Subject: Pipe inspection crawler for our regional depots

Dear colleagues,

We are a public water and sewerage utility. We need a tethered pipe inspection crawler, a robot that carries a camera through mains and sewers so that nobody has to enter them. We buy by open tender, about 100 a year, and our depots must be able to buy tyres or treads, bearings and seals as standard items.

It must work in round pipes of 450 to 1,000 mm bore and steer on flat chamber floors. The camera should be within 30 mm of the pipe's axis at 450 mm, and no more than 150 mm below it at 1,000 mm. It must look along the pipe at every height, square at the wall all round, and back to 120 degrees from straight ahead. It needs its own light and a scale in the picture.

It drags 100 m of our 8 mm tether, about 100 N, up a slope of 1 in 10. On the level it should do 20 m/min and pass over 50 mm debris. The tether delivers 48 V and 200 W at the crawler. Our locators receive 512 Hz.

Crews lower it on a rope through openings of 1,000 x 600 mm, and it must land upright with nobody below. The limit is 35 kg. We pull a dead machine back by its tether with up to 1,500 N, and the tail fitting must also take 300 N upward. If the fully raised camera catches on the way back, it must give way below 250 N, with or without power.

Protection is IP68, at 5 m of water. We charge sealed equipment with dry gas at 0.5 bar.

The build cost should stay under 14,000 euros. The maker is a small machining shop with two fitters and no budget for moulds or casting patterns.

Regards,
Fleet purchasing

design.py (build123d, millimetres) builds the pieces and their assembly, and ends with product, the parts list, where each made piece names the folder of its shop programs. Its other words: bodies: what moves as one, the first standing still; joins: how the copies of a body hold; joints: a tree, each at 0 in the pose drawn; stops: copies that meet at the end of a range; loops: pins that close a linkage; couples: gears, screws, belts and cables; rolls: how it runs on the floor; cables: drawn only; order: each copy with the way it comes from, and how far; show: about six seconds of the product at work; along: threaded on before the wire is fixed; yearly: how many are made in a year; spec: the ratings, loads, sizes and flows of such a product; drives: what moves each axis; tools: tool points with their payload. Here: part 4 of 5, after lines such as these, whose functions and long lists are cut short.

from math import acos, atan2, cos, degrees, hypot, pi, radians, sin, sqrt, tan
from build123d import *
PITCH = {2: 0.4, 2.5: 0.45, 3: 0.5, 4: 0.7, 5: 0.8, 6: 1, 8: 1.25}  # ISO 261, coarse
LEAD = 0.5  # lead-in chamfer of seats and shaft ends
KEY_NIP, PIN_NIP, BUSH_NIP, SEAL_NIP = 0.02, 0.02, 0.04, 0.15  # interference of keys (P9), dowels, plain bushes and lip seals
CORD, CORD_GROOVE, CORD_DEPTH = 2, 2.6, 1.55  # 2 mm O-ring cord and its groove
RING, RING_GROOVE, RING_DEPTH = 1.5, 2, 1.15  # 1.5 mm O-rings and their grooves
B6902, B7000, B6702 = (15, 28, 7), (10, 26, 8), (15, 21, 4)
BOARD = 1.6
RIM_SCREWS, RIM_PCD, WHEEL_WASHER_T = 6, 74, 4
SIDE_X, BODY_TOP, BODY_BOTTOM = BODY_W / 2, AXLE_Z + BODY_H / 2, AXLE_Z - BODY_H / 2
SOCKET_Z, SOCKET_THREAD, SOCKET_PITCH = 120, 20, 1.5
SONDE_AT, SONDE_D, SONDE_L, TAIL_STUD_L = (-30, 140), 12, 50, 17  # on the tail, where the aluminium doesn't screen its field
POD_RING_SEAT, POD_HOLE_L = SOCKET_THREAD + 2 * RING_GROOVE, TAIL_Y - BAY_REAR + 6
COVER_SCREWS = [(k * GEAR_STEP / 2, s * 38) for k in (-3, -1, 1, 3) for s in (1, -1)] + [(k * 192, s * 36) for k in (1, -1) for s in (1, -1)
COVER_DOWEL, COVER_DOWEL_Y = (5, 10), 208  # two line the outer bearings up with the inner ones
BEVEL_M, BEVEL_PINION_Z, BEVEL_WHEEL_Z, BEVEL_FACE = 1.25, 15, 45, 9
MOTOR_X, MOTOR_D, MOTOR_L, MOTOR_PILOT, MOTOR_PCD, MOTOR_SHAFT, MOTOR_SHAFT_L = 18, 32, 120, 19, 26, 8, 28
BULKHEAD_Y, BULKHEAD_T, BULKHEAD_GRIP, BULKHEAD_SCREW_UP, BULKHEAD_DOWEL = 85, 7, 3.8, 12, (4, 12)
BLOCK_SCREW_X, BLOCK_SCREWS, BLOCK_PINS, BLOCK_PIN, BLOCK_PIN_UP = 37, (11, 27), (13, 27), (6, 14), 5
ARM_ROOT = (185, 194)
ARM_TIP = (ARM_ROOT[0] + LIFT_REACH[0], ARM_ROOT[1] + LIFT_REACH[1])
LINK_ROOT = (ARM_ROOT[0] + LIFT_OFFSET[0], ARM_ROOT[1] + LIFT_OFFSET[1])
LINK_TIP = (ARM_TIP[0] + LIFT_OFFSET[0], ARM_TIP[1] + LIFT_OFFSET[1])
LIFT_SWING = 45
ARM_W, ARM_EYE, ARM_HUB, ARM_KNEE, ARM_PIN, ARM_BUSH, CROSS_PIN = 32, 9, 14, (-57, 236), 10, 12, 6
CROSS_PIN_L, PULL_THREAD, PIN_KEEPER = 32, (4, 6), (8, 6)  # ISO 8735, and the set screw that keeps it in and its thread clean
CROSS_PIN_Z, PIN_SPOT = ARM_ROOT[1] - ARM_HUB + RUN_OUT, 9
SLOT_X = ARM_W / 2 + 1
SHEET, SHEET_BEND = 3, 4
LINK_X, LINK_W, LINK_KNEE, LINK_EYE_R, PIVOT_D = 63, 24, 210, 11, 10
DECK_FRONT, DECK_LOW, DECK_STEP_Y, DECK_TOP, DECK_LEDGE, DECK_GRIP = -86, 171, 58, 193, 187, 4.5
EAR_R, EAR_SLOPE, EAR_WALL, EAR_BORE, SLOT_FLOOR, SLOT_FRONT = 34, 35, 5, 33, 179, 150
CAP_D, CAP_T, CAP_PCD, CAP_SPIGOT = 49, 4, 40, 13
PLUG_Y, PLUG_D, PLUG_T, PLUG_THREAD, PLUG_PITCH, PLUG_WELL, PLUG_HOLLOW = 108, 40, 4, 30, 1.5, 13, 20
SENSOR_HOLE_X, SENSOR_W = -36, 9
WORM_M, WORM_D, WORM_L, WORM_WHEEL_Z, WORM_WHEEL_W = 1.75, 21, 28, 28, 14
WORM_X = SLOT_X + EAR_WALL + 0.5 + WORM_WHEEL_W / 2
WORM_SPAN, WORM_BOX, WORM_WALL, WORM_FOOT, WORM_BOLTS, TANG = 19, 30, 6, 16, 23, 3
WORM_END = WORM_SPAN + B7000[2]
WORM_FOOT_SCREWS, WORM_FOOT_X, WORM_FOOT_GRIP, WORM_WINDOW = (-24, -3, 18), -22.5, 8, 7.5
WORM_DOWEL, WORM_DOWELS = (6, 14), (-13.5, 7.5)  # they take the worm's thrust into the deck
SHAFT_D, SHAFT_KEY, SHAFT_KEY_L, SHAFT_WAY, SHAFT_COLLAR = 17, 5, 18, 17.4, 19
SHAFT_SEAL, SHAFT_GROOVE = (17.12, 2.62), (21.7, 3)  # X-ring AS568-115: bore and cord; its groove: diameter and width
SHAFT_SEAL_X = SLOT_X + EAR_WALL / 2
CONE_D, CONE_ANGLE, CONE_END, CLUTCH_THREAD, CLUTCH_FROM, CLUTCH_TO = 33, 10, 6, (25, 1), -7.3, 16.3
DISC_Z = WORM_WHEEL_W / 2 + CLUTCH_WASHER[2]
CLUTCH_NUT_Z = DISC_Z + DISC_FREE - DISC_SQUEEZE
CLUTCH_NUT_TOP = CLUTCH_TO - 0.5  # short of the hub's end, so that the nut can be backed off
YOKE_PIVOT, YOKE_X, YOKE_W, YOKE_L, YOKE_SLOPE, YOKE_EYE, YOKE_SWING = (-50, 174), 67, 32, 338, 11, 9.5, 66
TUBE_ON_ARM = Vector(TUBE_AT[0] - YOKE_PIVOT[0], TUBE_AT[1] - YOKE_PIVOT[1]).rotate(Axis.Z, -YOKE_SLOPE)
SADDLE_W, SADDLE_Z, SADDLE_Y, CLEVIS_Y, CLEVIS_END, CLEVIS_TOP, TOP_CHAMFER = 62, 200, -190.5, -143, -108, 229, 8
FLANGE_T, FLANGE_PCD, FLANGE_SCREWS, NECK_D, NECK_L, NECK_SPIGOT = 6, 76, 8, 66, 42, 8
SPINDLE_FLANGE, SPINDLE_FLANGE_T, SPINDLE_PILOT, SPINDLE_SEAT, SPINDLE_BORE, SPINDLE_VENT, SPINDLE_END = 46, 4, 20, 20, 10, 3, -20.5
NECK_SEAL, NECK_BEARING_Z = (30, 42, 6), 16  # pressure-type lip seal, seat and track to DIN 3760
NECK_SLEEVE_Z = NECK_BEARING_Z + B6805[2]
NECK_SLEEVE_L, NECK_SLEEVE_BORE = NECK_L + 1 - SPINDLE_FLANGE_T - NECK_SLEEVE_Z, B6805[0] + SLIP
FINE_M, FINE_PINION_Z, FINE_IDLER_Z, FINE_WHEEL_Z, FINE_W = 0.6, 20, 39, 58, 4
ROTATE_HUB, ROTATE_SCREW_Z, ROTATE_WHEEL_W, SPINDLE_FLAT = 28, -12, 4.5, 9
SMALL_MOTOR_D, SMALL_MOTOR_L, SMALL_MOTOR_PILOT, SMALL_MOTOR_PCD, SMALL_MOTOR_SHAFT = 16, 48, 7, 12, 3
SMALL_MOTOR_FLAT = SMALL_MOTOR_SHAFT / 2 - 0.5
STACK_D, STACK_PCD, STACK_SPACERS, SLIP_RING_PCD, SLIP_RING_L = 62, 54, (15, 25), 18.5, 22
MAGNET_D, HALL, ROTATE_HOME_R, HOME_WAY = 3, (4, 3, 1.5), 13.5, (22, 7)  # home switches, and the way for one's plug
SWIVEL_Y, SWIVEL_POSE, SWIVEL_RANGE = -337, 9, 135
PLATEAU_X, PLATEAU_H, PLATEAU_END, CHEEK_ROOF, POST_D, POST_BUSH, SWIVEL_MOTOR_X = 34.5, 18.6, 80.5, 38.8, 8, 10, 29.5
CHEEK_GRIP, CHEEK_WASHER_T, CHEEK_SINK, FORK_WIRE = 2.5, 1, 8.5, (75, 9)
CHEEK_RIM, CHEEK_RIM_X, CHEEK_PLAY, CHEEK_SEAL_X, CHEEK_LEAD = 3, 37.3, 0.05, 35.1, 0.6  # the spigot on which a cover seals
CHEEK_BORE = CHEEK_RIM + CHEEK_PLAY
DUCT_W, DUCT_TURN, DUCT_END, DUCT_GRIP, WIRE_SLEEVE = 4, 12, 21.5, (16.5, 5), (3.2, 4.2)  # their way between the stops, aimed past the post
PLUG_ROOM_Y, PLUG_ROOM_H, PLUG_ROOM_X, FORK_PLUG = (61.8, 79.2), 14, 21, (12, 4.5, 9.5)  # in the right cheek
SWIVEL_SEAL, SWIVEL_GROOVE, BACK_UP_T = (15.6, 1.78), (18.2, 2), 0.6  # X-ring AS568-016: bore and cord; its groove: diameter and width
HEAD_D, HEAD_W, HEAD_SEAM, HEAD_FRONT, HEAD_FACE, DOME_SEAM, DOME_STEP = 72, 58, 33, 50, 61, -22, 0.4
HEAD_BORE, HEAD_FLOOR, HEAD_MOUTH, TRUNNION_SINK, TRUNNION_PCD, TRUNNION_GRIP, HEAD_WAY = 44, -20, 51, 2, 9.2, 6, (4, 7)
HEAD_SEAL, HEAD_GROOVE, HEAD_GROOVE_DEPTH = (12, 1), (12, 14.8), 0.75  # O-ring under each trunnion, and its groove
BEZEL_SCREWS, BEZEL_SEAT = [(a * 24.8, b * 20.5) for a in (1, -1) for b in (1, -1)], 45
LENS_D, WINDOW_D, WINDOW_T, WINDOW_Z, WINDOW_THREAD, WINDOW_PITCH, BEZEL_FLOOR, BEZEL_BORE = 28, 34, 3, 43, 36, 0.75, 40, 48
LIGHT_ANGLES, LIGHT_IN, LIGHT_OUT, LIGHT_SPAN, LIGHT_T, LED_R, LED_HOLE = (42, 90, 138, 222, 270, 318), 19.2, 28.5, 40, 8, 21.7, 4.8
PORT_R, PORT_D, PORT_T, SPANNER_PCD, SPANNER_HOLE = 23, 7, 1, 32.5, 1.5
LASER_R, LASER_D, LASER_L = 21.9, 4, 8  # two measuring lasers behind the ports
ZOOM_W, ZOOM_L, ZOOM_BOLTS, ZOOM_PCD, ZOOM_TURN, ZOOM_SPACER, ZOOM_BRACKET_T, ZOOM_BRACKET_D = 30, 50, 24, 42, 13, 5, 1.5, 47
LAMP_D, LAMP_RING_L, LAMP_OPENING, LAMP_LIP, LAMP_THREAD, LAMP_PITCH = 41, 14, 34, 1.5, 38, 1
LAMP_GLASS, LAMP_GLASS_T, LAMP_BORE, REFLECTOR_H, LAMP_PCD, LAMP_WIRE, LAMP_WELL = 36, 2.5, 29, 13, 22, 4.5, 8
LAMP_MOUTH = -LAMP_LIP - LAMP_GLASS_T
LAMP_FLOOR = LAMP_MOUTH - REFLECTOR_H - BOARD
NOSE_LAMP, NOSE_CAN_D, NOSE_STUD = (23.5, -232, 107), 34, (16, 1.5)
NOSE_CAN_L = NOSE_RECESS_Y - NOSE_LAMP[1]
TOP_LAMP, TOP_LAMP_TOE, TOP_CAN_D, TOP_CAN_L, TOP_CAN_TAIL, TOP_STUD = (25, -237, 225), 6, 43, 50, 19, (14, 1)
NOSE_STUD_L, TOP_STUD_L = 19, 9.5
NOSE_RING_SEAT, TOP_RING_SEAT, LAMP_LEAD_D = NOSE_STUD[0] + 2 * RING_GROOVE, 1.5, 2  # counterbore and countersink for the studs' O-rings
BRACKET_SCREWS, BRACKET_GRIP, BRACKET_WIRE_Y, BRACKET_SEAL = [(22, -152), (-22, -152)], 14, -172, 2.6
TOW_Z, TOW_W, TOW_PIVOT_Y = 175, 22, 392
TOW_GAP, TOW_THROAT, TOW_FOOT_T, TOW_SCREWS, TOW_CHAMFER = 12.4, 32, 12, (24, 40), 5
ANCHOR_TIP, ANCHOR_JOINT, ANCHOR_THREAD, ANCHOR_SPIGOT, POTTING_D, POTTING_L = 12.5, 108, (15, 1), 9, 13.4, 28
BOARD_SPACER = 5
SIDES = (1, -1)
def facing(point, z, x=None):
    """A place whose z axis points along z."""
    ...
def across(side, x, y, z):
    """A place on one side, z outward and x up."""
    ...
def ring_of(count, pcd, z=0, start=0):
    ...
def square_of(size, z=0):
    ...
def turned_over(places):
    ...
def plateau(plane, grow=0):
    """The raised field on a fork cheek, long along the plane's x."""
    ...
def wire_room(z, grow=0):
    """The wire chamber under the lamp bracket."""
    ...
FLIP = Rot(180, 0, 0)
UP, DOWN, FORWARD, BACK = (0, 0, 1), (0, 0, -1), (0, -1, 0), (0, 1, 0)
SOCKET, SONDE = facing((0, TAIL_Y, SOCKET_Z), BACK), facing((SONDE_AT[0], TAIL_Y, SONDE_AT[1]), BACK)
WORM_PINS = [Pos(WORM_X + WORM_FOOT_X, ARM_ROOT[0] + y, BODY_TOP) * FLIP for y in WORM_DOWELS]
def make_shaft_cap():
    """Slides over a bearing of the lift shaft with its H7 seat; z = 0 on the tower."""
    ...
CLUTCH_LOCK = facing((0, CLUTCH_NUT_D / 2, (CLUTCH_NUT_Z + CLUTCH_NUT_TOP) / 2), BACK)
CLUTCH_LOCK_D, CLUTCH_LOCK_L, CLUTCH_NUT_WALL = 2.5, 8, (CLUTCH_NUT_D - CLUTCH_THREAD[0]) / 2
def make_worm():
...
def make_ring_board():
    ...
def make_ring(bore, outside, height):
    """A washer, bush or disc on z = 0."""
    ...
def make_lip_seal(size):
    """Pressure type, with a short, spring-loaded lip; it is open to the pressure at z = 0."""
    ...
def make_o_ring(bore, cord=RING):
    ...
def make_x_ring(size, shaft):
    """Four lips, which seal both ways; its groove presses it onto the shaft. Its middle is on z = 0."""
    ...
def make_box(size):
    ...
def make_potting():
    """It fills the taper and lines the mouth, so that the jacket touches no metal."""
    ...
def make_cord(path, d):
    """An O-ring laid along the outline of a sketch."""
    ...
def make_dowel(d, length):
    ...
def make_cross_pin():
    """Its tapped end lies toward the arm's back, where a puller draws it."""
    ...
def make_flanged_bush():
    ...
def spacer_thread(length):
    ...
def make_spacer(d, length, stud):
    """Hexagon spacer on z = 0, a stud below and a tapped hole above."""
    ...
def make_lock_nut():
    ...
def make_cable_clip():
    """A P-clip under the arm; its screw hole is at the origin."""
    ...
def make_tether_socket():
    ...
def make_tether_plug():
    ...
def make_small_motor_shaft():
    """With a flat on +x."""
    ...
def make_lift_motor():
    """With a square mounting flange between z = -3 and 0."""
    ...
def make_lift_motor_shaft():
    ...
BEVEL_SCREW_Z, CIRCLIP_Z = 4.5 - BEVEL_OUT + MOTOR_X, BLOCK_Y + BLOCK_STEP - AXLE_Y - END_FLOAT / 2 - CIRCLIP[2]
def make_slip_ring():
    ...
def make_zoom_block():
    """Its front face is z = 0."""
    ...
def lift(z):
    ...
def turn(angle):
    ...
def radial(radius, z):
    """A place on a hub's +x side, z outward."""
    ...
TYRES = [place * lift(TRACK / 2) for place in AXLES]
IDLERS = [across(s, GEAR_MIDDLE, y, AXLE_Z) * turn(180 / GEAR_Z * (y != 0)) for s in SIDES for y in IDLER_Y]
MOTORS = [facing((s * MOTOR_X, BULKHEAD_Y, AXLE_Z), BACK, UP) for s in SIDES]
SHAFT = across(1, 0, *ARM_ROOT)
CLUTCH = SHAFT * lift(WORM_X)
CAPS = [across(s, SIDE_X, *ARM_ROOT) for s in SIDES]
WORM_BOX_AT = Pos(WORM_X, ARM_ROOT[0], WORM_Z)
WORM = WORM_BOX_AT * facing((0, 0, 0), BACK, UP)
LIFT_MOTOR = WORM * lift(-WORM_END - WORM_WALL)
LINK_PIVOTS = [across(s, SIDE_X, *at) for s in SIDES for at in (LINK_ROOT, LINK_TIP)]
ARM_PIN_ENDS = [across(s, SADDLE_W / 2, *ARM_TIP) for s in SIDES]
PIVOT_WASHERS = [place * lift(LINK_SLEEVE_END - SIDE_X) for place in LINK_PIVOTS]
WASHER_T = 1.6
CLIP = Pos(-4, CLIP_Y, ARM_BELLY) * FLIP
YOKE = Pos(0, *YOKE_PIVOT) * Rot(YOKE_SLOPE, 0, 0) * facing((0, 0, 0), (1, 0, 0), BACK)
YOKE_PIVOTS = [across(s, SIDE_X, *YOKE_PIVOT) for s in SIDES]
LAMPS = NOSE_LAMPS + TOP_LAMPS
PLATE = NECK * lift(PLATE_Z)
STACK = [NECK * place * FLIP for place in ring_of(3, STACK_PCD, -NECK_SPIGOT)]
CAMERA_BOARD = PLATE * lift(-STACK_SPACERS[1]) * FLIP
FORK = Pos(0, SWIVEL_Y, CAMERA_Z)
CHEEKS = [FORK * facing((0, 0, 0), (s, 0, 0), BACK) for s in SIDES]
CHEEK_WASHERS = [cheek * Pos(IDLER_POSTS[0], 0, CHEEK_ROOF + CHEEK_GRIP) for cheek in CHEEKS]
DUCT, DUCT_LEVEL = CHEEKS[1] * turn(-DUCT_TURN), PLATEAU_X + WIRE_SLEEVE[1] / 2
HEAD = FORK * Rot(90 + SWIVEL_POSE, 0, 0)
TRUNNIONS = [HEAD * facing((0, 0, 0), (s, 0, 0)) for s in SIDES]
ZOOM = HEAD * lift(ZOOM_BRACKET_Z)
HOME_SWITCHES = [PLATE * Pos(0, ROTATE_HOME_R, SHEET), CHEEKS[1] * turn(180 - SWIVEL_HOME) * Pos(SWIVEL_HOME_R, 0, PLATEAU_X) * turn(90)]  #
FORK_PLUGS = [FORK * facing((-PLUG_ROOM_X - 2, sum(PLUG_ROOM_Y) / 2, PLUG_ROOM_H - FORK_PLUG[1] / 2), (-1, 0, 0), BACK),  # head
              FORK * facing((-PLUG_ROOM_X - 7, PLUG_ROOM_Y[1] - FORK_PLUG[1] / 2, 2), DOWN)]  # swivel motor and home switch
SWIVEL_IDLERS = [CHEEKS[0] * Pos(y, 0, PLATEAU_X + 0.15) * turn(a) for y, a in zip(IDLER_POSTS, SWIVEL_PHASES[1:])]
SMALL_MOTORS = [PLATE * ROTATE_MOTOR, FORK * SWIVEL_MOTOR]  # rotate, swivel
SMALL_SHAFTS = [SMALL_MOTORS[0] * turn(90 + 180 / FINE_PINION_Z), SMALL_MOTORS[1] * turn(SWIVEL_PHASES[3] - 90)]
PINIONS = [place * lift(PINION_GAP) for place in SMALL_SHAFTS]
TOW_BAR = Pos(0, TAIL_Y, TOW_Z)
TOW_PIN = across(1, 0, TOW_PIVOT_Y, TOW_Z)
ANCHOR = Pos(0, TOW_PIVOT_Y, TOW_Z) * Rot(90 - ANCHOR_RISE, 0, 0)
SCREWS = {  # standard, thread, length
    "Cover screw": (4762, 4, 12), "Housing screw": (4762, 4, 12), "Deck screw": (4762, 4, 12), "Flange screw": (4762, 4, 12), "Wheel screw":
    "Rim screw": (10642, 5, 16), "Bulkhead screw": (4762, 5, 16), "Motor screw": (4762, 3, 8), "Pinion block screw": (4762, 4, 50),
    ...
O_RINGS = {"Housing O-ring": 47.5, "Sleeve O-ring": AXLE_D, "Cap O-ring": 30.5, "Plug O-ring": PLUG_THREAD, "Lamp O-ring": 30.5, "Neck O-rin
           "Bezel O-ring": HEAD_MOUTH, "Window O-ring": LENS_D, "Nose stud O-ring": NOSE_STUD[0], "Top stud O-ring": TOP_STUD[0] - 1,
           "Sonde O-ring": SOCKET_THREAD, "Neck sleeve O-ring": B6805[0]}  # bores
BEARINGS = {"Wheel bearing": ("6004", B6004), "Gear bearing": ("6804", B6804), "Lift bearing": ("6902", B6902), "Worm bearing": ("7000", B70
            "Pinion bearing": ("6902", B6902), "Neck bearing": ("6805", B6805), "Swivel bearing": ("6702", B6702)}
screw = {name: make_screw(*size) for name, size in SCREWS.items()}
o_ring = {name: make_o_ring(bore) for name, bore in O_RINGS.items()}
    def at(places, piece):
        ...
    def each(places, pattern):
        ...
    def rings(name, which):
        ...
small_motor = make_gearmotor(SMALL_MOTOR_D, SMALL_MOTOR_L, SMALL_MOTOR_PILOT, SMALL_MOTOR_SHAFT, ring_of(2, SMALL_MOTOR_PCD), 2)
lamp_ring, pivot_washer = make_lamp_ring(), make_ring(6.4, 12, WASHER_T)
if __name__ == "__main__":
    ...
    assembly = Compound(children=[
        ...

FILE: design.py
        CLUTCH * CLUTCH_LOCK * lift(CLUTCH_LOCK_L - CLUTCH_NUT_WALL) * screw["Clutch set screw"],  # Clutch set screw-1
        *at([across(s, SHAFT_SEAL_X, *ARM_ROOT) for s in SIDES], make_x_ring(SHAFT_SEAL, SHAFT_D)),  # Lift seal
        *at(CAPS, make_shaft_cap()),  # Shaft cap
        *at(each(CAPS, [lift(-3)]), o_ring["Cap O-ring"]),  # Cap O-ring
        *at(each(CAPS, ring_of(4, CAP_PCD, CAP_T, 45)), screw["Cap screw"]),  # Cap screw
        *rings("Lift bearing", 0),  # Lift bearing inner ring
        *rings("Lift bearing", 1),  # Lift bearing outer ring
        across(-1, SLOT_X + EAR_WALL, *ARM_ROOT) * make_ring(21.4, EAR_BORE - 0.1, SENSOR_W),  # Lift sensor-1
        across(-1, SLOT_X + EAR_WALL + 0.5, *ARM_ROOT) * make_ring(SHAFT_D + 0.05, 21, SENSOR_W - 1),  # Lift sensor rotor-1
        WORM * make_worm(),  # Worm-1
        WORM_BOX_AT * make_worm_housing(),  # Worm housing-1
        *at(each(WORM_PINS, [lift(-WORM_DOWEL[1] / 2)]), make_dowel(*WORM_DOWEL)),  # Worm housing dowel
        WORM * lift(WORM_END) * make_worm_plate(),  # Worm plate-1
        *rings("Worm bearing", 0),  # Worm bearing inner ring
        *rings("Worm bearing", 1),  # Worm bearing outer ring
        LIFT_MOTOR * make_lift_motor(),  # Lift motor-1
        LIFT_MOTOR * make_lift_motor_shaft(),  # Lift motor shaft-1
        *at(each([WORM * lift(WORM_END), LIFT_MOTOR * FLIP], square_of(WORM_BOLTS, SHEET)), screw["Worm end screw"]),  # Worm end screw
        *at([Pos(WORM_X + WORM_FOOT_X, ARM_ROOT[0] + y, BODY_TOP - WORM_FOOT_GRIP) * FLIP for y in WORM_FOOT_SCREWS], screw["Worm housing screw"]),  # Worm housing screw
        Location() * make_lift_arm(),  # Lift arm-1
        Pos(0, ARM_ROOT[0], CROSS_PIN_Z) * make_cross_pin(),  # Cross pin-1
        PIN_MOUTH * screw["Cross pin set screw"],  # Cross pin set screw-1
        *at([across(s, ARM_W / 2, *ARM_TIP) for s in SIDES], make_flanged_bush()),  # Arm bush
        CLIP * make_cable_clip(),  # Cable clip-1
        CLIP * lift(1) * screw["Clip screw"],  # Clip screw-1
        across(1, 0, *ARM_TIP) * make_arm_pin(),  # Arm pin-1
        *at(PIVOT_WASHERS + ARM_PIN_ENDS, pivot_washer),  # Pivot washer
        *at(each(ARM_PIN_ENDS, [lift(WASHER_T)]), screw["Arm pin screw"]),  # Arm pin screw
        facing((LINK_X, *LINK_TIP), (1, 0, 0), BACK) * make_left_link(),  # Left link-1
        facing((-LINK_X - SHEET, *LINK_TIP), (1, 0, 0), BACK) * make_right_link(),  # Right link-1
        *at(LINK_PIVOTS, make_link_sleeve()),  # Link sleeve
        *at(each(PIVOT_WASHERS, [lift(WASHER_T)]), screw["Link screw"]),  # Link screw
        *at([YOKE * lift(YOKE_X), YOKE * lift(-YOKE_X - SHEET)], make_yoke_arm()),  # Yoke arm
        YOKE * facing((YOKE_L - SHEET - 1.5, TUBE_ON_ARM.Y, 0), (1, 0, 0)) * make_yoke_plate(),  # Yoke plate-1
        YOKE * Pos(TUBE_ON_ARM) * turn(-130) * make_yoke_tube(),  # Yoke tube-1
        *at(YOKE_PIVOTS, make_yoke_sleeve()),  # Yoke sleeve
        *at(each(YOKE_PIVOTS, [lift(YOKE_SLEEVE_L + 1.5)]), screw["Yoke screw"]),  # Yoke screw
        Location() * make_carrier(),  # Carrier-1

        Location() * make_lamp_bracket(),  # Lamp bracket-1
        lift(SADDLE_Z + RING_DEPTH / 2) * make_cord(wire_room(0, BRACKET_SEAL), RING),  # Bracket seal-1
        *at([Pos(x, y, SADDLE_Z + BRACKET_GRIP) for x, y in BRACKET_SCREWS], screw["Bracket screw"]),  # Bracket screw
        *at(NOSE_LAMPS, make_nose_lamp_can()),  # Nose lamp can
        *at(TOP_LAMPS, make_top_lamp_can()),  # Top lamp can
        *at(each(NOSE_LAMPS, [lift(-NOSE_CAN_L - RING_DEPTH / 2)]), o_ring["Nose stud O-ring"]),  # Nose stud O-ring
        *at(each(TOP_LAMP_SEATS, [lift(-0.6)]), o_ring["Top stud O-ring"]),  # Top stud O-ring
        *at(each(NOSE_LAMPS, [lift(-NOSE_CAN_L - NOSE_STUD_L)]) + each(TOP_LAMP_SEATS, [lift(-TOP_STUD_L)]), make_ring(LAMP_LEAD_D, LAMP_WIRE + 0.7, 13)),  # Lamp grommet
        *at(NOSE_LAMPS, lamp_ring),  # Nose lamp ring
        *at(TOP_LAMPS, lamp_ring),  # Top lamp ring
        *at(each(LAMPS, [lift(LAMP_MOUTH)]), make_ring(0, LAMP_GLASS, LAMP_GLASS_T)),  # Lamp glass
        *at(each(LAMPS, [lift(LAMP_MOUTH - RING_DEPTH / 2)]), o_ring["Lamp O-ring"]),  # Lamp O-ring
        *at(each(LAMPS, [lift(LAMP_FLOOR + BOARD)]), make_reflector()),  # Reflector
        *at(each(LAMPS, [lift(LAMP_FLOOR)]), make_lamp_board()),  # Lamp board
        *at(each(LAMPS, ring_of(2, LAMP_PCD, LAMP_FLOOR + BOARD)), screw["Lamp board screw"]),  # Lamp board screw
        NECK * make_camera_neck(),  # Camera neck-1
        NECK * lift(-4) * o_ring["Neck O-ring"],  # Neck O-ring-1
        *at(each([NECK], ring_of(FLANGE_SCREWS, FLANGE_PCD, FLANGE_T)), screw["Flange screw"]),  # Flange screw
        *rings("Neck bearing", 0),  # Neck bearing inner ring
        *rings("Neck bearing", 1),  # Neck bearing outer ring
        *at(each([NECK * lift(NECK_L - SPINDLE_FLANGE_T)], [lift(-2 * NECK_SEAL[2]), FLIP]), make_lip_seal(NECK_SEAL)),  # Neck seal
        NECK * make_spindle(),  # Spindle-1
        NECK * lift(NECK_SLEEVE_Z) * make_neck_sleeve(),  # Neck sleeve-1
        NECK * lift(NECK_SLEEVE_Z + NECK_SLEEVE_L / 2) * o_ring["Neck sleeve O-ring"],  # Neck sleeve O-ring-1
        NECK * lift(NECK_L + 1 + RING_DEPTH / 2) * o_ring["Spindle O-ring"],  # Spindle O-ring-1
        *at(each([NECK], SPINDLE_HOLES), screw["Spindle screw"]),  # Spindle screw
        NECK * make_rotate_wheel(),  # Rotate wheel-1
        NECK * radial(SPINDLE_FLAT + 5, ROTATE_SCREW_Z) * screw["Wheel set screw"],  # Wheel set screw-1
        *at(STACK, make_spacer(3, STACK_SPACERS[0], 5)),  # Plate spacer
        PLATE * make_rotate_plate(),  # Rotate plate-1
        *at(each(STACK, [lift(STACK_SPACERS[0] + SHEET)]), make_spacer(3, STACK_SPACERS[1], 8)),  # Camera board spacer
        CAMERA_BOARD * make_camera_board(),  # Camera board-1
        *at(each(STACK, [lift(sum(STACK_SPACERS) + SHEET + BOARD)]), screw["Board screw"]),  # Board screw
        PLATE * make_slip_ring(),  # Slip ring-1
        PLATE * lift(-11.8) * make_ring(0, 7.8, 22),  # Slip ring rotor-1
        NECK * lift(SPINDLE_END + LEAD) * make_ring(7.5, SPINDLE_BORE + 0.3, 4),  # Slip ring coupling-1
        PLATE * Pos(0, HOME_WAY[0]) * make_ring(2, HOME_WAY[1] + 0.3, SHEET),  # Plate grommet-1
        *at(each([PLATE], turned_over(ring_of(3, SLIP_RING_PCD, -2))), screw["Slip ring screw"]),  # Slip ring screw
        *at(SMALL_MOTORS, small_motor),  # Camera motor
        *at(SMALL_SHAFTS, make_small_motor_shaft()),  # Camera motor shaft
        *at(each(SMALL_MOTORS, ring_of(2, SMALL_MOTOR_PCD, SHEET)), screw["Small motor screw"]),  # Small motor screw
        *at(PINIONS, make_camera_pinion()),  # Camera pinion
        *at(each(PINIONS, [radial(SMALL_MOTOR_FLAT + 3, 1.5 * FINE_W)]), screw["Pinion set screw"]),  # Pinion set screw
        FORK * make_fork(),  # Fork-1
        *at(CHEEKS, make_cheek_cover()),  # Cheek cover
        *at(each(CHEEKS, [lift(CHEEK_SEAL_X)]), make_cord(plateau(Plane.XY, CHEEK_BORE - CORD_DEPTH / 2), CORD)),  # Cheek seal
        *at(CHEEK_WASHERS, make_ring(4.1, 8, CHEEK_WASHER_T)),  # Cheek washer
        *at(each(CHEEK_WASHERS, [lift(CHEEK_WASHER_T)]), screw["Cheek screw"]),  # Cheek screw
        *at(SWIVEL_IDLERS, make_swivel_idler()),  # Swivel idler
        *at(SWIVEL_IDLERS, make_ring(POST_D, POST_BUSH + BUSH_NIP, FINE_W)),  # Swivel idler bush
        *rings("Swivel bearing", 0),  # Swivel bearing inner ring
        *rings("Swivel bearing", 1),  # Swivel bearing outer ring
        TRUNNIONS[0] * make_gear_trunnion(),  # Gear trunnion-1
        TRUNNIONS[1] * make_wire_trunnion(),  # Wire trunnion-1
        TRUNNIONS[1] * lift(TRUNNION_X) * make_ring(*WIRE_SLEEVE, TRUNNION_TOP + 1 - TRUNNION_X),  # Trunnion grommet-1
        DUCT * radial(DUCT_GRIP[0], DUCT_LEVEL) * make_ring(*WIRE_SLEEVE, DUCT_GRIP[1]),  # Duct grommet-1
        *at(each(TRUNNIONS, ring_of(3, TRUNNION_PCD, TRUNNION_X + TRUNNION_GRIP)), screw["Trunnion screw"]),  # Trunnion screw
        *at(each(TRUNNIONS, [lift(TRUNNION_X - HEAD_GROOVE_DEPTH / 2)]), make_o_ring(*HEAD_SEAL)),  # Swivel O-ring
        *at(each(CHEEKS, [lift(SWIVEL_SEAL_FLOOR + SWIVEL_GROOVE[1] / 2)]), make_x_ring(SWIVEL_SEAL, B6702[0])),  # Swivel seal
        *at(each(CHEEKS, [lift(SWIVEL_SHOULDER - BACK_UP_T)]), make_ring(B6702[0] + 0.2, SWIVEL_GROOVE[0] - 0.1, BACK_UP_T)),  # Swivel back-up ring
        *at(HOME_SWITCHES, make_box(HALL)),  # Home switch
        NECK * ROTATE_MAGNET * FLIP * make_ring(0, MAGNET_D, ROTATE_MAGNET_T),  # Rotate magnet-1
        TRUNNIONS[1] * SWIVEL_MAGNET * FLIP * make_ring(0, MAGNET_D, SWIVEL_MAGNET_T),  # Swivel magnet-1
        *at(FORK_PLUGS, make_box(FORK_PLUG)),  # Fork plug
        HEAD * make_head(),  # Head-1
        HEAD * make_bezel(),  # Bezel-1
        HEAD * lift(HEAD_SEAM - RING_DEPTH / 2) * o_ring["Bezel O-ring"],  # Bezel O-ring-1
        *at([HEAD * Pos(x, y, BEZEL_SEAT) for x, y in BEZEL_SCREWS], screw["Bezel screw"]),  # Bezel screw
        *at([HEAD * turn(a) * lift(HEAD_FRONT - LIGHT_T) for a in LIGHT_ANGLES], make_light_window()),  # Light window
        *at(each([HEAD], ring_of(2, 2 * PORT_R, HEAD_FRONT - PORT_T)), make_ring(0, PORT_D, PORT_T)),  # Laser window
        *at(each([HEAD], ring_of(2, 2 * LASER_R, BEZEL_FLOOR)), make_ring(0, LASER_D, LASER_L)),  # Laser module
        HEAD * lift(WINDOW_Z) * make_ring(0, WINDOW_D, WINDOW_T),  # Window-1
        HEAD * lift(WINDOW_Z - RING_DEPTH / 2) * o_ring["Window O-ring"],  # Window O-ring-1
        HEAD * make_window_ring(),  # Window ring-1
        HEAD * lift(BEZEL_FLOOR - BOARD) * make_ring_board(),  # Ring board-1
        *at(each([HEAD], turned_over(ring_of(2, ZOOM_PCD, BEZEL_FLOOR - BOARD, ZOOM_TURN))), make_spacer(2, ZOOM_SPACER, 5)),  # Zoom spacer
        ZOOM * make_zoom_bracket(),  # Zoom bracket-1
        ZOOM * make_zoom_block(),  # Zoom block-1
        *at(each([ZOOM], square_of(ZOOM_BOLTS, ZOOM_BRACKET_T) + turned_over(ring_of(2, ZOOM_PCD, start=ZOOM_TURN))), screw["Zoom screw"]),  # Zoom screw
        SOCKET * make_tether_socket(),  # Tether socket-1
        SOCKET * make_tether_plug(),  # Tether plug-1
        TOW_BAR * make_tow_bar(),  # Tow bar-1
        *at(each([TOW_BAR], TOW_BAR_HOLES), screw["Tow bar screw"]),  # Tow bar screw
        TOW_PIN * lift(-TOW_GAP / 2) * make_anchor_sleeve(),  # Anchor sleeve-1
        TOW_PIN * lift(TOW_W / 2) * screw["Anchor bolt"],  # Anchor bolt-1
        TOW_PIN * FLIP * lift(TOW_W / 2) * make_lock_nut(),  # Anchor nut-1
        ANCHOR * make_tether_anchor(),  # Tether anchor-1
        ANCHOR * make_anchor_grommet(),  # Anchor grommet-1
        ANCHOR * make_anchor_socket(),  # Anchor socket-1
        ANCHOR * lift(POTTING_Z) * make_potting(),  # Anchor potting-1
    ])


# ================================================================ the product
ALUMINIUM, STAINLESS, TURNED_STAINLESS, ALLOY_STEEL = "aluminium 6061-T6", "stainless steel 304", "stainless steel 303", "alloy steel 42CrMo4"
GEAR_STEEL, BRONZE, BRASS, DARK_ANODISED = "case-hardening steel 16MnCr5", "phosphor bronze", "brass C360", "dark grey anodised"


def n(name, *numbers):
    """Copies by name."""
    return [f"{name}-{k}" for k in numbers or (1,)]


def share(name, count, k):
    """The k-th lot, from 1, of count copies."""
    return n(name, *range(count * (k - 1) + 1, count * k + 1))


def both_rings(name, *numbers):
    return n(name + " inner ring", *numbers) + n(name + " outer ring", *numbers)


def way(place, z=1):
    return [round(v, 5) for v in Plane(place).z_dir * z]


def spot(place):
    return [round(v, 3) for v in place.position]


def thread(male, d, pitch, place, depth):
    return {"male": male, "d": d, "pitch": pitch, "from": spot(place), "to": spot(place * lift(-depth))}


def made(material, finish, *names):
    return {name: {"folder": name.lower().replace(" ", "_"), "material": material, "finish": finish} for name in names}


def bought(text, material, finish, grams, *threads):
    return {"bought": text, "material": material, "finish": finish, "grams": grams, **({"threads": list(threads)} if threads else {})}


def spacer(d, length, stud):
    threads = thread(True, d, PITCH[d], Pos(), stud), thread(False, d, PITCH[d], lift(length), spacer_thread(length))
    return bought(f"hexagon spacer M{d} x {length}, male-female", "brass", "nickel", round(0.045 * d * length, 1), *threads)


def rubber(text, grams):
    return bought(text, "rubber NBR", "black rubber", grams)


DRIVE_MOTOR = "DC motor 32 mm, 48 V 80 W 10700 rpm, winding 2.5 ohm 0.5 mH, with 103:1 gearhead and encoder"
LIFT_MOTOR_NAME = "DC motor 22 mm, 12 V 15 W 10600 rpm, with 531:1 gearhead on a square flange"
CAMERA_MOTOR = "DC motor 16 mm, 12 V 2.5 W 8000 rpm, with 516:1 gearhead, slip clutch and encoder"
SLIP_RING, SENSOR = "capsule slip ring 12.5 mm, 18 ways 2 A", "hollow-shaft potentiometer 10 k, bore 17"
INNER_TUBE = "inner tube 2.80/2.50-4 with vulcanised valve TR87, bent 45 degrees, and cap"

pieces = {
    **made(ALUMINIUM, "aluminium", "Body", "Side cover", "Axle housing", "Motor bulkhead", "Pinion block", "Wheel hub", "Rim ring", "Deck", "Worm housing", "Carrier", "Lamp bracket",
           "Top lamp can", "Camera neck", "Rotate plate", "Fork", "Cheek cover", "Head", "Bezel", "Window ring", "Zoom bracket", "Tether anchor", "Anchor socket"),
    **made(ALUMINIUM, "dark grey paint", "Lift arm"), **made(ALUMINIUM, DARK_ANODISED, "Nose lamp can", "Tow bar"),
    **made(TURNED_STAINLESS, "stainless steel", "Front axle", "Rear axle", "Shaft cap", "Service plug", "Lift shaft", "Arm pin", "Spindle", "Gear trunnion", "Wire trunnion",
           "Sonde housing"),
    **made(STAINLESS, "stainless steel", "Worm plate", "Left link", "Right link", "Yoke arm", "Yoke plate", "Yoke tube"),
    **made("stainless steel 420", "stainless steel", "Seal sleeve", "Neck sleeve"),
    **made(GEAR_STEEL, "steel", "Axle gear", "Idler gear", "Idler pin", "Worm", "Clutch hub"),
    **made(ALLOY_STEEL, "steel", "Clutch nut"),
    **made(BRONZE, "bronze", "Link sleeve", "Yoke sleeve", "Anchor sleeve"),
    **made(BRASS, "brass", "Rotate wheel", "Camera pinion", "Swivel idler"),
    **made("acrylic", "white plastic", "Light window"),
    **made("FR4", "green", "Power board", "Control board", "Camera board"),
    **made("FR4", "white", "Lamp board", "Ring board"),
    "Top lamp ring": {"folder": "lamp_ring", "material": ALUMINIUM, "finish": "aluminium"},
    "Nose lamp ring": {"folder": "lamp_ring", "material": ALUMINIUM, "finish": DARK_ANODISED},
    **{name: {"bought": f"ISO{standard} M{d}x{length}", "material": STAINLESS, "finish": "stainless steel"}
       for name, (standard, d, length) in SCREWS.items() if standard != 4026},
    **{name: {"bought": f"ISO4026 M{d}x{length}", "material": "alloy steel 42CrMo4", "finish": "blackened steel"}  # 45H
       for name, (standard, d, length) in SCREWS.items() if standard == 4026},
    **{name: {"bought": f"ORING {bore:g}x{RING}", "material": "rubber NBR"} for name, bore in O_RINGS.items()},
    **{f"{name} {ring} ring": {"bought": f"BEARING {code}"} for name, (code, _) in BEARINGS.items() for ring in ("inner", "outer")},
    "Swivel bearing inner ring": bought("ball bearing 6702-2RS, 15 x 21 x 4", "steel", "steel", 1.4),
    "Swivel bearing outer ring": bought("ball bearing 6702-2RS, 15 x 21 x 4", "steel", "steel", 2),
    "Worm bearing inner ring": bought("angular-contact ball bearing 7000A, 10 x 26 x 8", "steel", "steel", 7),
    "Worm bearing outer ring": bought("angular-contact ball bearing 7000A, 10 x 26 x 8", "steel", "steel", 12),
    "Swivel O-ring": {"bought": f"ORING {HEAD_SEAL[0]}x{HEAD_SEAL[1]}", "material": "rubber NBR"},
    "Swivel seal": rubber("X-ring 15.6 x 1.78 NBR", 0.2), "Swivel back-up ring": bought("back-up ring 15.2 x 18.1 x 0.6, PTFE", "PTFE", "white plastic", 0.1),
    "Cover seal": rubber("O-ring 315 x 2 NBR", 4), "Deck seal": rubber("O-ring 238 x 2 NBR", 3),
    "Cheek seal": rubber("O-ring 80 x 2 NBR", 1), "Bracket seal": rubber("O-ring 37 x 1.5 NBR", 0.3),
    "Axle seal": rubber("radial lip seal 25 x 37 x 6 NBR, pressure type, 5 bar", 8), "Lift seal": rubber("X-ring 17.12 x 2.62 NBR", 0.5),
    "Neck seal": rubber("radial lip seal 30 x 42 x 6 NBR, pressure type, 5 bar", 9),
    "Gear key": bought("parallel key DIN 6885 A 6 x 6 x 12", "steel", "steel", 3), "Wheel key": bought("parallel key DIN 6885 A 6 x 6 x 16", STAINLESS, "stainless steel", 4),
    "Bevel key": bought("parallel key DIN 6885 A 5 x 5 x 12", "steel", "steel", 2), "Lift key": bought("parallel key DIN 6885 A 5 x 5 x 18", "steel", "steel", 3.3),
    "Motor key": bought("parallel key DIN 6885 A 3 x 3 x 16", "steel", "steel", 1),
    "Pinion circlip": {**bought("circlip DIN 471, 15 x 1", "spring steel", "blackened steel", 0.7), "flexible": True},
    "Block circlip": {**bought("circlip DIN 472, 28 x 1.2", "spring steel", "blackened steel", 1.8), "flexible": True},
    **{name: {"bought": f"ISO2338 {d}x{length}", "material": STAINLESS}
       for name, (d, length) in (("Cover dowel", COVER_DOWEL), ("Bulkhead dowel", BULKHEAD_DOWEL), ("Pinion block pin", BLOCK_PIN), ("Worm housing dowel", WORM_DOWEL))},
    "Idler bush": bought("sintered bronze bush ISO 2795, 12 x 16 x 12", "sintered bronze", "bronze", 7),  # drawn as delivered; pressed in, its bore closes to H7
    "Cross pin": bought(f"pull dowel ISO 8735, {CROSS_PIN} m6 x {CROSS_PIN_L}, hardened stainless, tapped for a puller", "stainless steel 420", "stainless steel", 8,
                        thread(False, PULL_THREAD[0], PITCH[PULL_THREAD[0]], lift(CROSS_PIN_L), PULL_THREAD[1])),
    "Clutch washer": bought("hardened support washer DIN 988, 25 x 35 x 2", "spring steel", "steel", 7.4),
    "Clutch disc spring": bought("disc spring DIN 2093 B 50, 50 x 25.4 x 2, free height 3.4", "spring steel", "blackened steel", 23),
    "Brake resistor": bought("thick-film power resistor 10 ohm, TO-247 with insulated back, with leads", "PBT-GF30", "black plastic", 4),
    "Arm bush": bought("flanged polymer plain bush 10 x 12 x 16", "acetal (POM)", "grey plastic", 1),
    "Swivel idler bush": bought("polymer plain bush 8 x 10 x 4", "acetal (POM)", "grey plastic", 0.2),
    "Bevel wheel": bought("stock bevel gear, module 1.25, 45 teeth, hardened", "steel", "steel", 125, thread(False, 4, 0.7, radial(15, BEVEL_SCREW_Z), 5.2)),
    "Bevel pinion": bought("bevel pinion shaft, module 1.25, 15 teeth, hardened, shank 15 with keyed bore 8", "steel", "steel", 55),
    "Worm wheel": bought("throated worm wheel, module 1.75, 28 teeth, centres 35, aluminium bronze CuAl10Ni, taper-bored", "bronze", "bronze", 115),
    "Drive motor": bought(DRIVE_MOTOR, "steel", "black paint", 560, *[thread(False, 3, 0.5, p, 5) for p in ring_of(4, MOTOR_PCD, start=45)]),
    "Drive motor shaft": bought(DRIVE_MOTOR, "steel", "steel", 12),
    "Lift motor": bought(LIFT_MOTOR_NAME, "steel", "black paint", 175), "Lift motor shaft": bought(LIFT_MOTOR_NAME, "steel", "steel", 3),
    "Camera motor": bought(CAMERA_MOTOR, "steel", "steel", 48, *[thread(False, 2, 0.4, p, 5) for p in ring_of(2, SMALL_MOTOR_PCD)]),
    "Camera motor shaft": bought(CAMERA_MOTOR, "steel", "steel", 1),
    "Lift sensor": bought(SENSOR, "PBT-GF30", "black plastic", 8), "Lift sensor rotor": bought(SENSOR, "PBT-GF30", "white plastic", 2),
    "Slip ring": bought(SLIP_RING, "PBT-GF30", "black plastic", 6), "Slip ring rotor": bought(SLIP_RING, "PBT-GF30", "black plastic", 2),
    "Slip ring coupling": rubber("rubber sleeve 7.5 x 10.3 x 4, NBR", 0.15),
    "Plate grommet": rubber("slit grommet 2 x 7.3 x 3, NBR", 0.15),
    "Lamp grommet": rubber("single-wire sealing grommet 2 x 5.2 x 13, NBR", 0.2), "Trunnion grommet": rubber("rubber sleeve 3.2 x 4.2 x 12.5, NBR", 0.1),
    "Duct grommet": rubber("rubber sleeve 3.2 x 4.2 x 5, NBR", 0.05), "Anchor grommet": rubber("rubber sleeve 8 x 10 x 42, NBR", 1.4),
    "Sonde": bought("locating sonde 512 Hz, 12 V 0.5 W, potted capsule 12 x 50 with leads", "PA6", "black plastic", 20),
    "Home switch": bought("Hall switch 3.3 V 2 mA, flat case, with leads", "PBT-GF30", "black plastic", 0.1),
    "Rotate magnet": {"bought": f"MAGNET {MAGNET_D}x{ROTATE_MAGNET_T}"}, "Swivel magnet": {"bought": f"MAGNET {MAGNET_D}x{SWIVEL_MAGNET_T}"},
    "Fork plug": bought("keyed wire-to-wire plug and socket, 1.25 mm, 8 ways", "PA6", "white plastic", 0.4),
    "Laser module": bought("red dot laser module 4 x 8, class 2, 3 V 0.06 W, with pins", "brass", "brass", 0.5),
    "Laser window": bought("sapphire window 7 x 1", "glass", "clear", 0.15),
    "Anchor potting": bought("socketing resin, epoxy", "epoxy", "black plastic", 1.5),
    "Zoom block": bought("10x zoom camera block, 12 V 3 W, composite video into 75 ohm", "PC", "black plastic", 95, *[thread(False, 2, 0.4, p, 5) for p in square_of(ZOOM_BOLTS)]),
    "Tyre": bought("pneumatic tyre 2.80/2.50-4", "rubber NR", "black rubber", 760),
    "Inner tube": bought(INNER_TUBE, "rubber", "black rubber", 130), "Tyre valve": bought(INNER_TUBE, "brass", "black plastic", 12),
    "Wheel washer": bought("thick washer 8.4 x 30 x 4, stainless", STAINLESS, "stainless steel", 21),
    "Wheel lock washer": bought("wedge lock washer pair M8, stainless", "stainless steel 316", "stainless steel", 1.3),
    "Pivot washer": {"bought": "ISO7089 M6", "material": STAINLESS}, "Anchor nut": {"bought": "ISO7040 M6", "material": STAINLESS},
    "Cheek washer": bought("bonded seal M4, stainless ring with NBR lip, 4.1 x 8 x 1", STAINLESS, "stainless steel", 0.3),
    "Gland": {"bought": "GLAND M12"}, "Cable clip": bought("P-clip 4 mm", "PA6", "black plastic", 0.5),
    "Gas valve": bought("gas filling valve 8V1 with cap and sealing ring, M8", STAINLESS, "stainless steel", 8, thread(True, 8, 1.25, Pos(), 9)),
    "Board spacer": spacer(3, BOARD_SPACER, 4), "Plate spacer": spacer(3, STACK_SPACERS[0], 5), "Camera board spacer": spacer(3, STACK_SPACERS[1], 8),
    "Zoom spacer": spacer(2, ZOOM_SPACER, 5),
    "Lamp glass": bought("toughened glass disc 36 x 2.5", "glass", "clear", 6), "Window": bought("sapphire window 34 x 3", "glass", "clear", 11),
    "Reflector": bought("LED reflector 29 mm, 40 degrees", "PC", "white plastic", 1),
    "Tether socket": bought("sealed keyed bulkhead socket, 7 ways 60 V 8 A, M20 x 1.5", STAINLESS, "stainless steel", 65,
                            thread(True, SOCKET_THREAD, SOCKET_PITCH, Pos(), TAIL_STUD_L), thread(True, 20, 1, lift(19), 13)),
    "Tether plug": bought("sealed keyed cable plug with boot, 7 ways 60 V 8 A", STAINLESS, "black rubber", 70, thread(False, 20, 1, lift(19), 11)),
}
pieces["Cross pin set screw"].update(material=STAINLESS, finish="stainless steel")  # it stands in the wet
for name, length, stud, stud_length in (("Top lamp can", TOP_CAN_L, TOP_STUD, TOP_STUD_L), ("Nose lamp can", NOSE_CAN_L, NOSE_STUD, NOSE_STUD_L)):
    pieces[name]["threads"] = [thread(True, LAMP_THREAD, LAMP_PITCH, lift(LAMP_MOUTH), 8), thread(True, *stud, lift(-length - 2 * stud[1]), stud_length - 2 * stud[1])]
for name in ("Top lamp ring", "Nose lamp ring"):
    pieces[name]["threads"] = [thread(False, LAMP_THREAD, LAMP_PITCH, lift(LAMP_MOUTH - 1.5), LAMP_RING_L + LAMP_MOUTH - 1.5)]
pieces["Body"]["threads"] = [thread(False, *NOSE_STUD, lamp * lift(-NOSE_CAN_L), NOSE_STUD_L + 3) for lamp in NOSE_LAMPS]
pieces["Body"]["threads"] += [thread(False, SOCKET_THREAD, SOCKET_PITCH, SONDE, POD_HOLE_L)]
pieces["Sonde housing"]["threads"] = [thread(True, SOCKET_THREAD, SOCKET_PITCH, lift(-3 * SOCKET_PITCH), TAIL_STUD_L - 3 * SOCKET_PITCH)]
pieces["Lamp bracket"]["threads"] = [thread(False, *TOP_STUD, seat, TOP_STUD_L + 2) for seat in TOP_LAMP_SEATS]
pieces["Deck"]["threads"] = [thread(False, PLUG_THREAD, PLUG_PITCH, Pos(0, PLUG_Y, DECK_TOP), PLUG_WELL - 3)]
pieces["Service plug"]["threads"] = [thread(True, PLUG_THREAD, PLUG_PITCH, lift(-2.5), 5)]
pieces["Clutch hub"]["threads"] = [thread(True, *CLUTCH_THREAD, lift(CLUTCH_TO), CLUTCH_TO - DISC_Z)]

pieces["Clutch nut"]["threads"] = [thread(False, *CLUTCH_THREAD, lift(CLUTCH_NUT_TOP), CLUTCH_NUT_TOP - CLUTCH_NUT_Z)]
pieces["Bezel"]["threads"] = [thread(False, WINDOW_THREAD, WINDOW_PITCH, lift(HEAD_FRONT), 4.5)]
pieces["Window ring"]["threads"] = [thread(True, WINDOW_THREAD, WINDOW_PITCH, lift(HEAD_FRONT), 4)]
pieces["Tether anchor"]["threads"] = [thread(True, *ANCHOR_THREAD, lift(ANCHOR_JOINT + ANCHOR_SPIGOT), ANCHOR_SPIGOT - 2)]
pieces["Anchor socket"]["threads"] = [thread(False, *ANCHOR_THREAD, lift(POTTING_Z - 2), POTTING_Z - 2 - ANCHOR_JOINT)]

bodies, joints, couples, joins = {"frame": n("Body")}, [], [], []


def hinge(name, on, place, copies, axis=(1, 0, 0), moves=None, **more):
    bodies[moves or name] = copies
    joints.append({"name": name, "type": "hinge", "on": on, "moves": moves or name, "at": spot(place), "axis": list(axis), **more})


def couple(follows, drive, ratio, follower, driver):
    couples.append({"follows": follows, "drive": drive, "ratio": ratio, "between": follower + driver})


def join(kind, firsts, seconds):
    joins.extend([a, b, kind] for a, b in zip(firsts, seconds * len(firsts) if len(seconds) == 1 else seconds))


AXLE_COPIES = [n(kind, side) for side in (1, 2) for kind in ("Front axle", "Rear axle")]
for k, shaft in enumerate(AXLE_COPIES, 1):
    side, rear = (k + 1) // 2, k % 2 == 0
    turning = [copy for name in ("Axle gear", "Gear key", "Wheel key", "Seal sleeve", "Sleeve O-ring", "Wheel hub", "Rim ring", "Tyre", "Inner tube", "Tyre valve",
                                 "Wheel washer", "Wheel lock washer", "Wheel screw", "Wheel bearing inner ring", "Gear bearing inner ring") for copy in n(name, k)]
    bevel = (n("Bevel wheel", side) + n("Bevel key", side) + n("Bevel set screw", side)) * rear
    hinge(("left", "right")[side - 1] + (" drive" if rear else " front wheel"), "frame", TYRES[k - 1], shaft + turning + share("Rim screw", RIM_SCREWS, k) + bevel)
    join("press", n("Wheel bearing inner ring", k) + n("Gear bearing inner ring", k) + n("Gear key", k) + n("Wheel key", k) + n("Bevel key", side) * rear, shaft)
    join("press", share("Axle seal", 2, k), n("Axle housing", k))
    join("press", n("Tyre", k), n("Wheel hub", k))  # the beads are tight on their seats, and the air presses them on both flanges
    join("glue", n("Tyre valve", k), n("Inner tube", k))  # as bought: the tube's foot is bonded to the stem in vulcanising
for side, hand in enumerate(("left", "right"), 1):
    drive, gear = hand + " drive", n("Axle gear", 2 * side)
    hinge(hand + " motor", "frame", MOTORS[side - 1], [copy for name in ("Drive motor shaft", "Motor key", "Bevel pinion", "Pinion circlip") for copy in n(name, side)]
          + share("Pinion bearing inner ring", 2, side), BACK)
    join("press", n("Motor key", side), n("Drive motor shaft", side))
    join("press", share("Pinion bearing inner ring", 2, side), n("Bevel pinion", side))
    join("press", share("Pinion bearing outer ring", 2, side) + n("Bulkhead dowel", side), n("Pinion block"))
    join("press", share("Cover dowel", 2, side) + n("Pinion block pin", side), n("Body"))
    couple(hand + " motor", drive, SIDES[side - 1] * BEVEL_WHEEL_Z / BEVEL_PINION_Z, n("Bevel pinion", side), n("Bevel wheel", side))
    for k in range(3 * side, 3 * side - 3, -1):
        idler = f"{hand} idler {k - 3 * side + 3}"
        hinge(idler, "frame", IDLERS[k - 1], n("Idler gear", k) + n("Idler bush", k))
        couple(idler, drive, -1, n("Idler gear", k), gear)
        join("press", n("Idler bush", k) + n("Idler pin", k), n("Idler gear", k) + n("Body"))
        drive, gear = idler, n("Idler gear", k)
    couple(hand + " front wheel", drive, -1, n("Axle gear", 2 * side - 1), gear)


def lamp_parts(k):
    kind, number = ("Nose", k) if k < 3 else ("Top", k - 2)
    return {"can": n(kind + " lamp can", number), "board": n("Lamp board", k), "screws": share("Lamp board screw", 2, k), "reflector": n("Reflector", k),
            "seal": n("Lamp O-ring", k), "glass": n("Lamp glass", k), "ring": n(kind + " lamp ring", number), "grommet": n("Lamp grommet", k),
            "stud seal": n(kind + " stud O-ring", number)}


hinge("lift", "frame", SHAFT, n("Lift arm") + n("Lift shaft") + n("Lift key", 1, 2) + n("Worm wheel") + n("Cross pin") + n("Arm bush", 1, 2) + n("Cable clip") + n("Clip screw")
      + n("Clutch hub") + n("Clutch washer") + n("Clutch disc spring") + n("Clutch nut") + n("Clutch set screw") + n("Cross pin set screw")
      + n("Lift bearing inner ring", 1, 2) + n("Lift sensor rotor"), (-1, 0, 0), "arm", range=[0, LIFT_SWING])
hinge("worm", "frame", WORM, n("Worm") + n("Lift motor shaft") + n("Worm bearing inner ring", 1, 2), BACK)
couple("worm", "lift", WORM_WHEEL_Z, n("Worm"), n("Worm wheel"))
for side, hand in enumerate(("Left", "Right")):
    hinge(hand.lower() + " link", "frame", across(SIDES[side], LINK_X + SHEET / 2, *LINK_ROOT), n(hand + " link"), (-1, 0, 0))
hinge("carrier", "arm", Pos(0, *ARM_TIP),
      n("Carrier") + n("Arm pin") + n("Arm pin screw", 1, 2) + n("Pivot washer", 2, 4, 5, 6) + n("Link sleeve", 2, 4) + n("Link screw", 2, 4) + n("Gland", 2) + n("Gas valve", 2)
      + n("Lamp bracket") + n("Bracket seal") + n("Bracket screw", 1, 2) + [copy for k in (3, 4) for copies in lamp_parts(k).values() for copy in copies]
      + n("Camera neck") + n("Neck O-ring") + n("Neck seal", 1, 2) + share("Flange screw", FLANGE_SCREWS, 1) + n("Neck bearing outer ring", 1, 2) + n("Plate spacer", 1, 2, 3)
      + n("Rotate plate") + n("Camera board spacer", 1, 2, 3) + n("Camera board") + n("Board screw", 9, 10, 11) + n("Slip ring") + n("Slip ring screw", 1, 2, 3)
      + n("Camera motor", 1) + n("Small motor screw", 1, 2) + n("Home switch", 1) + n("Plate grommet"))
hinge("rotate", "carrier", NECK,
      n("Fork") + n("Spindle") + n("Spindle O-ring") + share("Spindle screw", 4, 1) + n("Neck bearing inner ring", 1, 2) + n("Rotate wheel") + n("Wheel set screw")
      + n("Slip ring rotor") + n("Slip ring coupling") + n("Camera motor", 2) + n("Small motor screw", 3, 4) + n("Cheek cover", 1, 2) + n("Cheek seal", 1, 2)
      + n("Cheek washer", 1, 2) + n("Cheek screw", 1, 2) + n("Swivel bearing outer ring", 1, 2) + n("Swivel seal", 1, 2) + n("Swivel back-up ring", 1, 2)
      + n("Rotate magnet") + n("Home switch", 2) + n("Fork plug", 1, 2) + n("Neck sleeve") + n("Neck sleeve O-ring") + n("Duct grommet"), FORWARD, "fork")
hinge("rotate motor", "carrier", PINIONS[0], n("Camera pinion", 1) + n("Camera motor shaft", 1) + n("Pinion set screw", 1), FORWARD)
couple("rotate motor", "rotate", -FINE_WHEEL_Z / FINE_PINION_Z, n("Camera pinion", 1), n("Rotate wheel"))
hinge("swivel", "fork", FORK,
      n("Head") + n("Bezel") + n("Bezel O-ring") + share("Bezel screw", 4, 1) + share("Light window", 6, 1) + n("Window") + n("Window O-ring") + n("Window ring")
      + n("Ring board") + n("Zoom spacer", 1, 2) + n("Zoom bracket") + n("Zoom block") + share("Zoom screw", 6, 1) + n("Gear trunnion") + n("Wire trunnion")
      + n("Trunnion grommet") + share("Trunnion screw", 6, 1) + n("Swivel O-ring", 1, 2) + n("Swivel bearing inner ring", 1, 2) + n("Swivel magnet")
      + n("Laser window", 1, 2) + n("Laser module", 1, 2),
      moves="head", range=[-SWIVEL_RANGE - SWIVEL_POSE, SWIVEL_RANGE - SWIVEL_POSE])  # the controller's range; a stop on the fork lies 5 degrees past each end
for k in (1, 2):
    hinge(f"swivel idler {k}", "fork", SWIVEL_IDLERS[k - 1], n("Swivel idler", k) + n("Swivel idler bush", k))
hinge("swivel motor", "fork", PINIONS[1], n("Camera pinion", 2) + n("Camera motor shaft", 2) + n("Pinion set screw", 2))
couple("swivel idler 1", "swivel", -FINE_WHEEL_Z / FINE_IDLER_Z, n("Swivel idler", 1), n("Gear trunnion"))
couple("swivel idler 2", "swivel idler 1", -1, n("Swivel idler", 2), n("Swivel idler", 1))
couple("swivel motor", "swivel idler 2", -FINE_IDLER_Z / FINE_PINION_Z, n("Camera pinion", 2), n("Swivel idler", 2))
# a hand or the lowering rope lifts the yoke until its heels stand on the side covers; from there it falls back on the tower
hinge("yoke", "frame", Pos(0, *YOKE_PIVOT), n("Yoke arm", 1, 2) + n("Yoke plate") + n("Yoke tube"), range=[0, YOKE_SWING], holds_by="hand")
hinge("anchor", "frame", TOW_PIN, n("Tether anchor") + n("Anchor socket") + n("Anchor potting") + n("Anchor grommet"), slack=True)

# Screws without a lock washer or lock nut, set screws, and the threads of lamps, sonde housing, window ring and anchor take medium threadlocker, which is not listed as a join

join("weld", n("Yoke arm", 1, 2), n("Yoke tube"))  # TIG
join("weld", n("Yoke arm", 1, 2), n("Yoke plate"))
join("press", n("Lift key", 1, 2) + n("Lift bearing inner ring", 1, 2), n("Lift shaft"))
join("press", n("Cross pin") + n("Arm bush", 1, 2), n("Lift arm"))
join("glue", n("Lift sensor") + n("Lift sensor rotor"), n("Deck") + n("Lift shaft"))  # low-strength retaining compound, which lets go when warmed
join("press", n("Worm housing dowel", 1, 2), n("Deck"))
join("press", n("Worm bearing inner ring", 1, 2), n("Worm"))
join("press", n("Worm bearing outer ring", 1, 2), n("Worm housing"))
join("press", n("Neck bearing inner ring", 1, 2), n("Spindle"))
join("glue", n("Neck sleeve"), n("Spindle"))  # retaining compound, against the seals' drag; flange and bearing hold it endwise
join("press", n("Neck bearing outer ring", 1, 2) + n("Neck seal", 1, 2), n("Camera neck"))
join("press", n("Swivel bearing inner ring", 1, 2), n("Gear trunnion") + n("Wire trunnion"))
join("press", n("Swivel idler bush", 1, 2), n("Swivel idler", 1, 2))
join("press", n("Slip ring rotor") + n("Spindle"), n("Slip ring coupling"))
join("press", share("Lamp grommet", 4, 1), n("Nose lamp can", 1, 2) + n("Top lamp can", 1, 2))
join("press", n("Trunnion grommet") + n("Plate grommet") + n("Duct grommet"), n("Wire trunnion") + n("Rotate plate") + n("Fork"))
join("glue", n("Anchor grommet"), n("Tether anchor"))  # bedded in polyurethane sealant
join("glue", share("Light window", 6, 1) + n("Laser window", 1, 2), n("Bezel"))  # white adhesive, which seals them and throws stray light back
join("solder", n("Laser module", 1, 2), n("Ring board"))
join("glue", n("Rotate magnet") + n("Swivel magnet") + n("Home switch", 1, 2), n("Rotate wheel") + n("Wire trunnion") + n("Rotate plate") + n("Fork"))  # epoxy
join("glue", n("Fork plug", 1, 2), n("Fork"))  # the socket half, on a dab of silicone
join("glue", n("Anchor potting"), n("Anchor socket"))
join("glue", n("Sonde"), n("Sonde housing"))  # bedded in silicone
join("glue", share("Reflector", 4, 1), share("Lamp board", 4, 1))  # silicone


def put(copies, direction=None, travel=40):
    return {"put": copies, **({"from": list(direction), "travel": travel} if direction else {})}


def moved(copies, *path):
    return {"put": copies, "path": [list(p) for p in path]}


def group(name, base, *steps):
    return {"group": name, "steps": [put(base), *steps]}


def lamp_group(k):
    parts = lamp_parts(k)
    return group(f"lamp {k}", parts["can"], *[put(parts[name], way(LAMPS[k - 1], -1 if name in ("grommet", "stud seal") else 1), 30) for name in list(parts)[1:]])


def out(side, sign=1):
    return sign * SIDES[side - 1], 0, 0


order = [put(n("Body"))]
for k, shaft in enumerate(AXLE_COPIES, 1):
    side, rear = (k + 1) // 2, k % 2 == 0
    # both bearings are pressed on at the bench, by their inner rings; the axle then slides into its greased seat
    order += [group(f"axle {k}", shaft, put(n("Gear key", k), UP, 20), put(n("Axle gear", k), out(side, -1), 60), put(both_rings("Gear bearing", k), out(side, -1)),
                    put(both_rings("Wheel bearing", k), out(side), 60), *[put(n("Bevel key", side), UP, 20)] * rear),
              put([f"@axle {k}"], out(side), 60)]
for side in (1, 2):
    order += [moved(n("Bevel wheel", side), (-SIDES[side - 1] * 18, 0, 0), (0, 0, 100)), put(n("Bevel set screw", side), UP, 60)]
order += [*[group(f"pinion {side}", n("Bevel pinion", side), put(both_rings("Pinion bearing", 2 * side - 1), FORWARD)) for side in (1, 2)],
          group("motors", n("Motor bulkhead"), put(n("Drive motor", 1, 2) + n("Drive motor shaft", 1, 2), FORWARD), put(share("Motor screw", 8, 1), BACK),
                put(n("Motor key", 1, 2), UP)),
          group("drive", n("Pinion block"), put(n("Block circlip", 1, 3), FORWARD), put(n("Block circlip", 2, 4), BACK),
                *[put([f"@pinion {side}"], BACK, 50) for side in (1, 2)], put(both_rings("Pinion bearing", 2, 4), FORWARD),
                put(n("Pinion circlip", 1, 2), FORWARD), put(n("Bulkhead dowel", 1, 2), FORWARD), put(["@motors"], FORWARD), put(n("Bulkhead screw", 1, 2), FORWARD, 150)),
          put(n("Pinion block pin", 1, 2), UP, 90), moved(["@drive"], (0, -15, 0), (0, 0, 110)), put(share("Pinion block screw", 4, 1), UP, 90)]
for side in (1, 2):
    order += [put(share("Cover dowel", 2, side), out(side)), put(share("Idler pin", 3, side), out(side))]
    for k in range(3 * side - 2, 3 * side + 1):
        order += [group(f"idler {k}", n("Idler gear", k), put(n("Idler bush", k), out(side))), put([f"@idler {k}"], out(side), 90)]
    order += [group(f"cover {side}", n("Side cover", side), put(n("Cover seal", side), out(side, -1))), put([f"@cover {side}"], out(side), 90),
              put(share("Cover screw", len(COVER_SCREWS), side), out(side), 80)]
    for k in (2 * side - 1, 2 * side):
        order += [group(f"housing {k}", n("Axle housing", k), put(n("Axle seal", 2 * k - 1), out(side)),
                        put(n("Axle seal", 2 * k), out(side)), put(n("Housing O-ring", k), out(side, -1))),
                  put([f"@housing {k}"], out(side), 80), put(share("Housing screw", 4, k), out(side), 80),
                  group(f"sleeve {k}", n("Seal sleeve", k), put(n("Sleeve O-ring", k), out(side, -1))), put([f"@sleeve {k}"], out(side), 50), put(n("Wheel key", k), UP, 80)]
order += [put(n("Tether socket"), BACK), group("sonde", n("Sonde housing"), put(n("Sonde"), FORWARD, 80), put(n("Sonde O-ring"), FORWARD)), put(["@sonde"], BACK)]
order += [step for k in (1, 2) for step in (lamp_group(k), put([f"@lamp {k}"], FORWARD, 50))]

LOOK = way(HEAD)
AWAY = way(HEAD, -1)
order += [
    group("zoom", n("Zoom block"), put(n("Zoom bracket"), LOOK), put(n("Zoom screw", 1, 2, 3, 4), LOOK)),
    group("ring board", n("Ring board"), put(n("Laser module", 1, 2), LOOK)),
    group("bezel", n("Bezel"), put(share("Light window", 6, 1) + n("Laser window", 1, 2), LOOK), put(n("Window O-ring"), LOOK), put(n("Window"), LOOK), put(n("Window ring"), LOOK),
          put(["@ring board"], AWAY), put(n("Zoom spacer", 1, 2), AWAY), put(["@zoom"], AWAY), put(n("Zoom screw", 5, 6), AWAY, 70)),
    group("head", n("Head"), *[put(n("Swivel O-ring", side), out(side)) for side in (1, 2)]),
    # each trunnion has its bearing pressed on at the bench, and slides into the fork with it
    group("gear trunnion", n("Gear trunnion"), put(both_rings("Swivel bearing", 1), out(1, -1))),
    # the head's harness is made up through this trunnion; its plugs go in by the head's slot and are mated before the bezel shuts it
    group("wire trunnion", n("Wire trunnion"), put(both_rings("Swivel bearing", 2), out(2, -1)), put(n("Trunnion grommet") + n("Swivel magnet"), out(2))),
    *[group(f"swivel idler {k}", n("Swivel idler", k), put(n("Swivel idler bush", k), out(1))) for k in (1, 2)],
    group("neck sleeve", n("Neck sleeve"), put(n("Neck sleeve O-ring"), BACK)),
    group("fork", n("Fork"), put(n("Camera motor", 2) + n("Camera motor shaft", 2), out(2), 90), put(n("Small motor screw", 3, 4), out(1)), put(n("Camera pinion", 2), out(1)),
          put(n("Pinion set screw", 2), way(PINIONS[1] * radial(0, 0)), 130), put(n("Home switch", 2), out(2)),
          *[put(n(name, side), out(side)) for side in (1, 2) for name in ("Swivel seal", "Swivel back-up ring")],
          put(["@head"], FORWARD, 90), put(["@gear trunnion"], out(1)), put(["@wire trunnion"], out(2)), *[put(share("Trunnion screw", 3, side), out(side)) for side in (1, 2)],
          put(["@swivel idler 1"], out(1)), put(["@swivel idler 2"], out(1)), put(n("Bezel O-ring"), LOOK), put(["@bezel"], LOOK, 80), put(share("Bezel screw", 4, 1), LOOK),
          put(n("Spindle O-ring"), BACK), put(n("Spindle"), BACK), put(share("Spindle screw", 4, 1), BACK, 90), put(["@neck sleeve"], BACK, 70)),
    group("rotate drive", n("Rotate plate"), put(n("Camera motor", 1) + n("Camera motor shaft", 1), BACK), put(n("Small motor screw", 1, 2), FORWARD),
          put(n("Camera pinion", 1), FORWARD), put(n("Pinion set screw", 1), way(PINIONS[0] * radial(0, 0))), put(n("Slip ring") + n("Slip ring rotor"), BACK, 70),
          put(n("Slip ring screw", 1, 2, 3), BACK, 70), put(n("Home switch", 1) + n("Plate grommet"), FORWARD)),
    group("rotate wheel", n("Rotate wheel"), put(n("Rotate magnet"), BACK)),
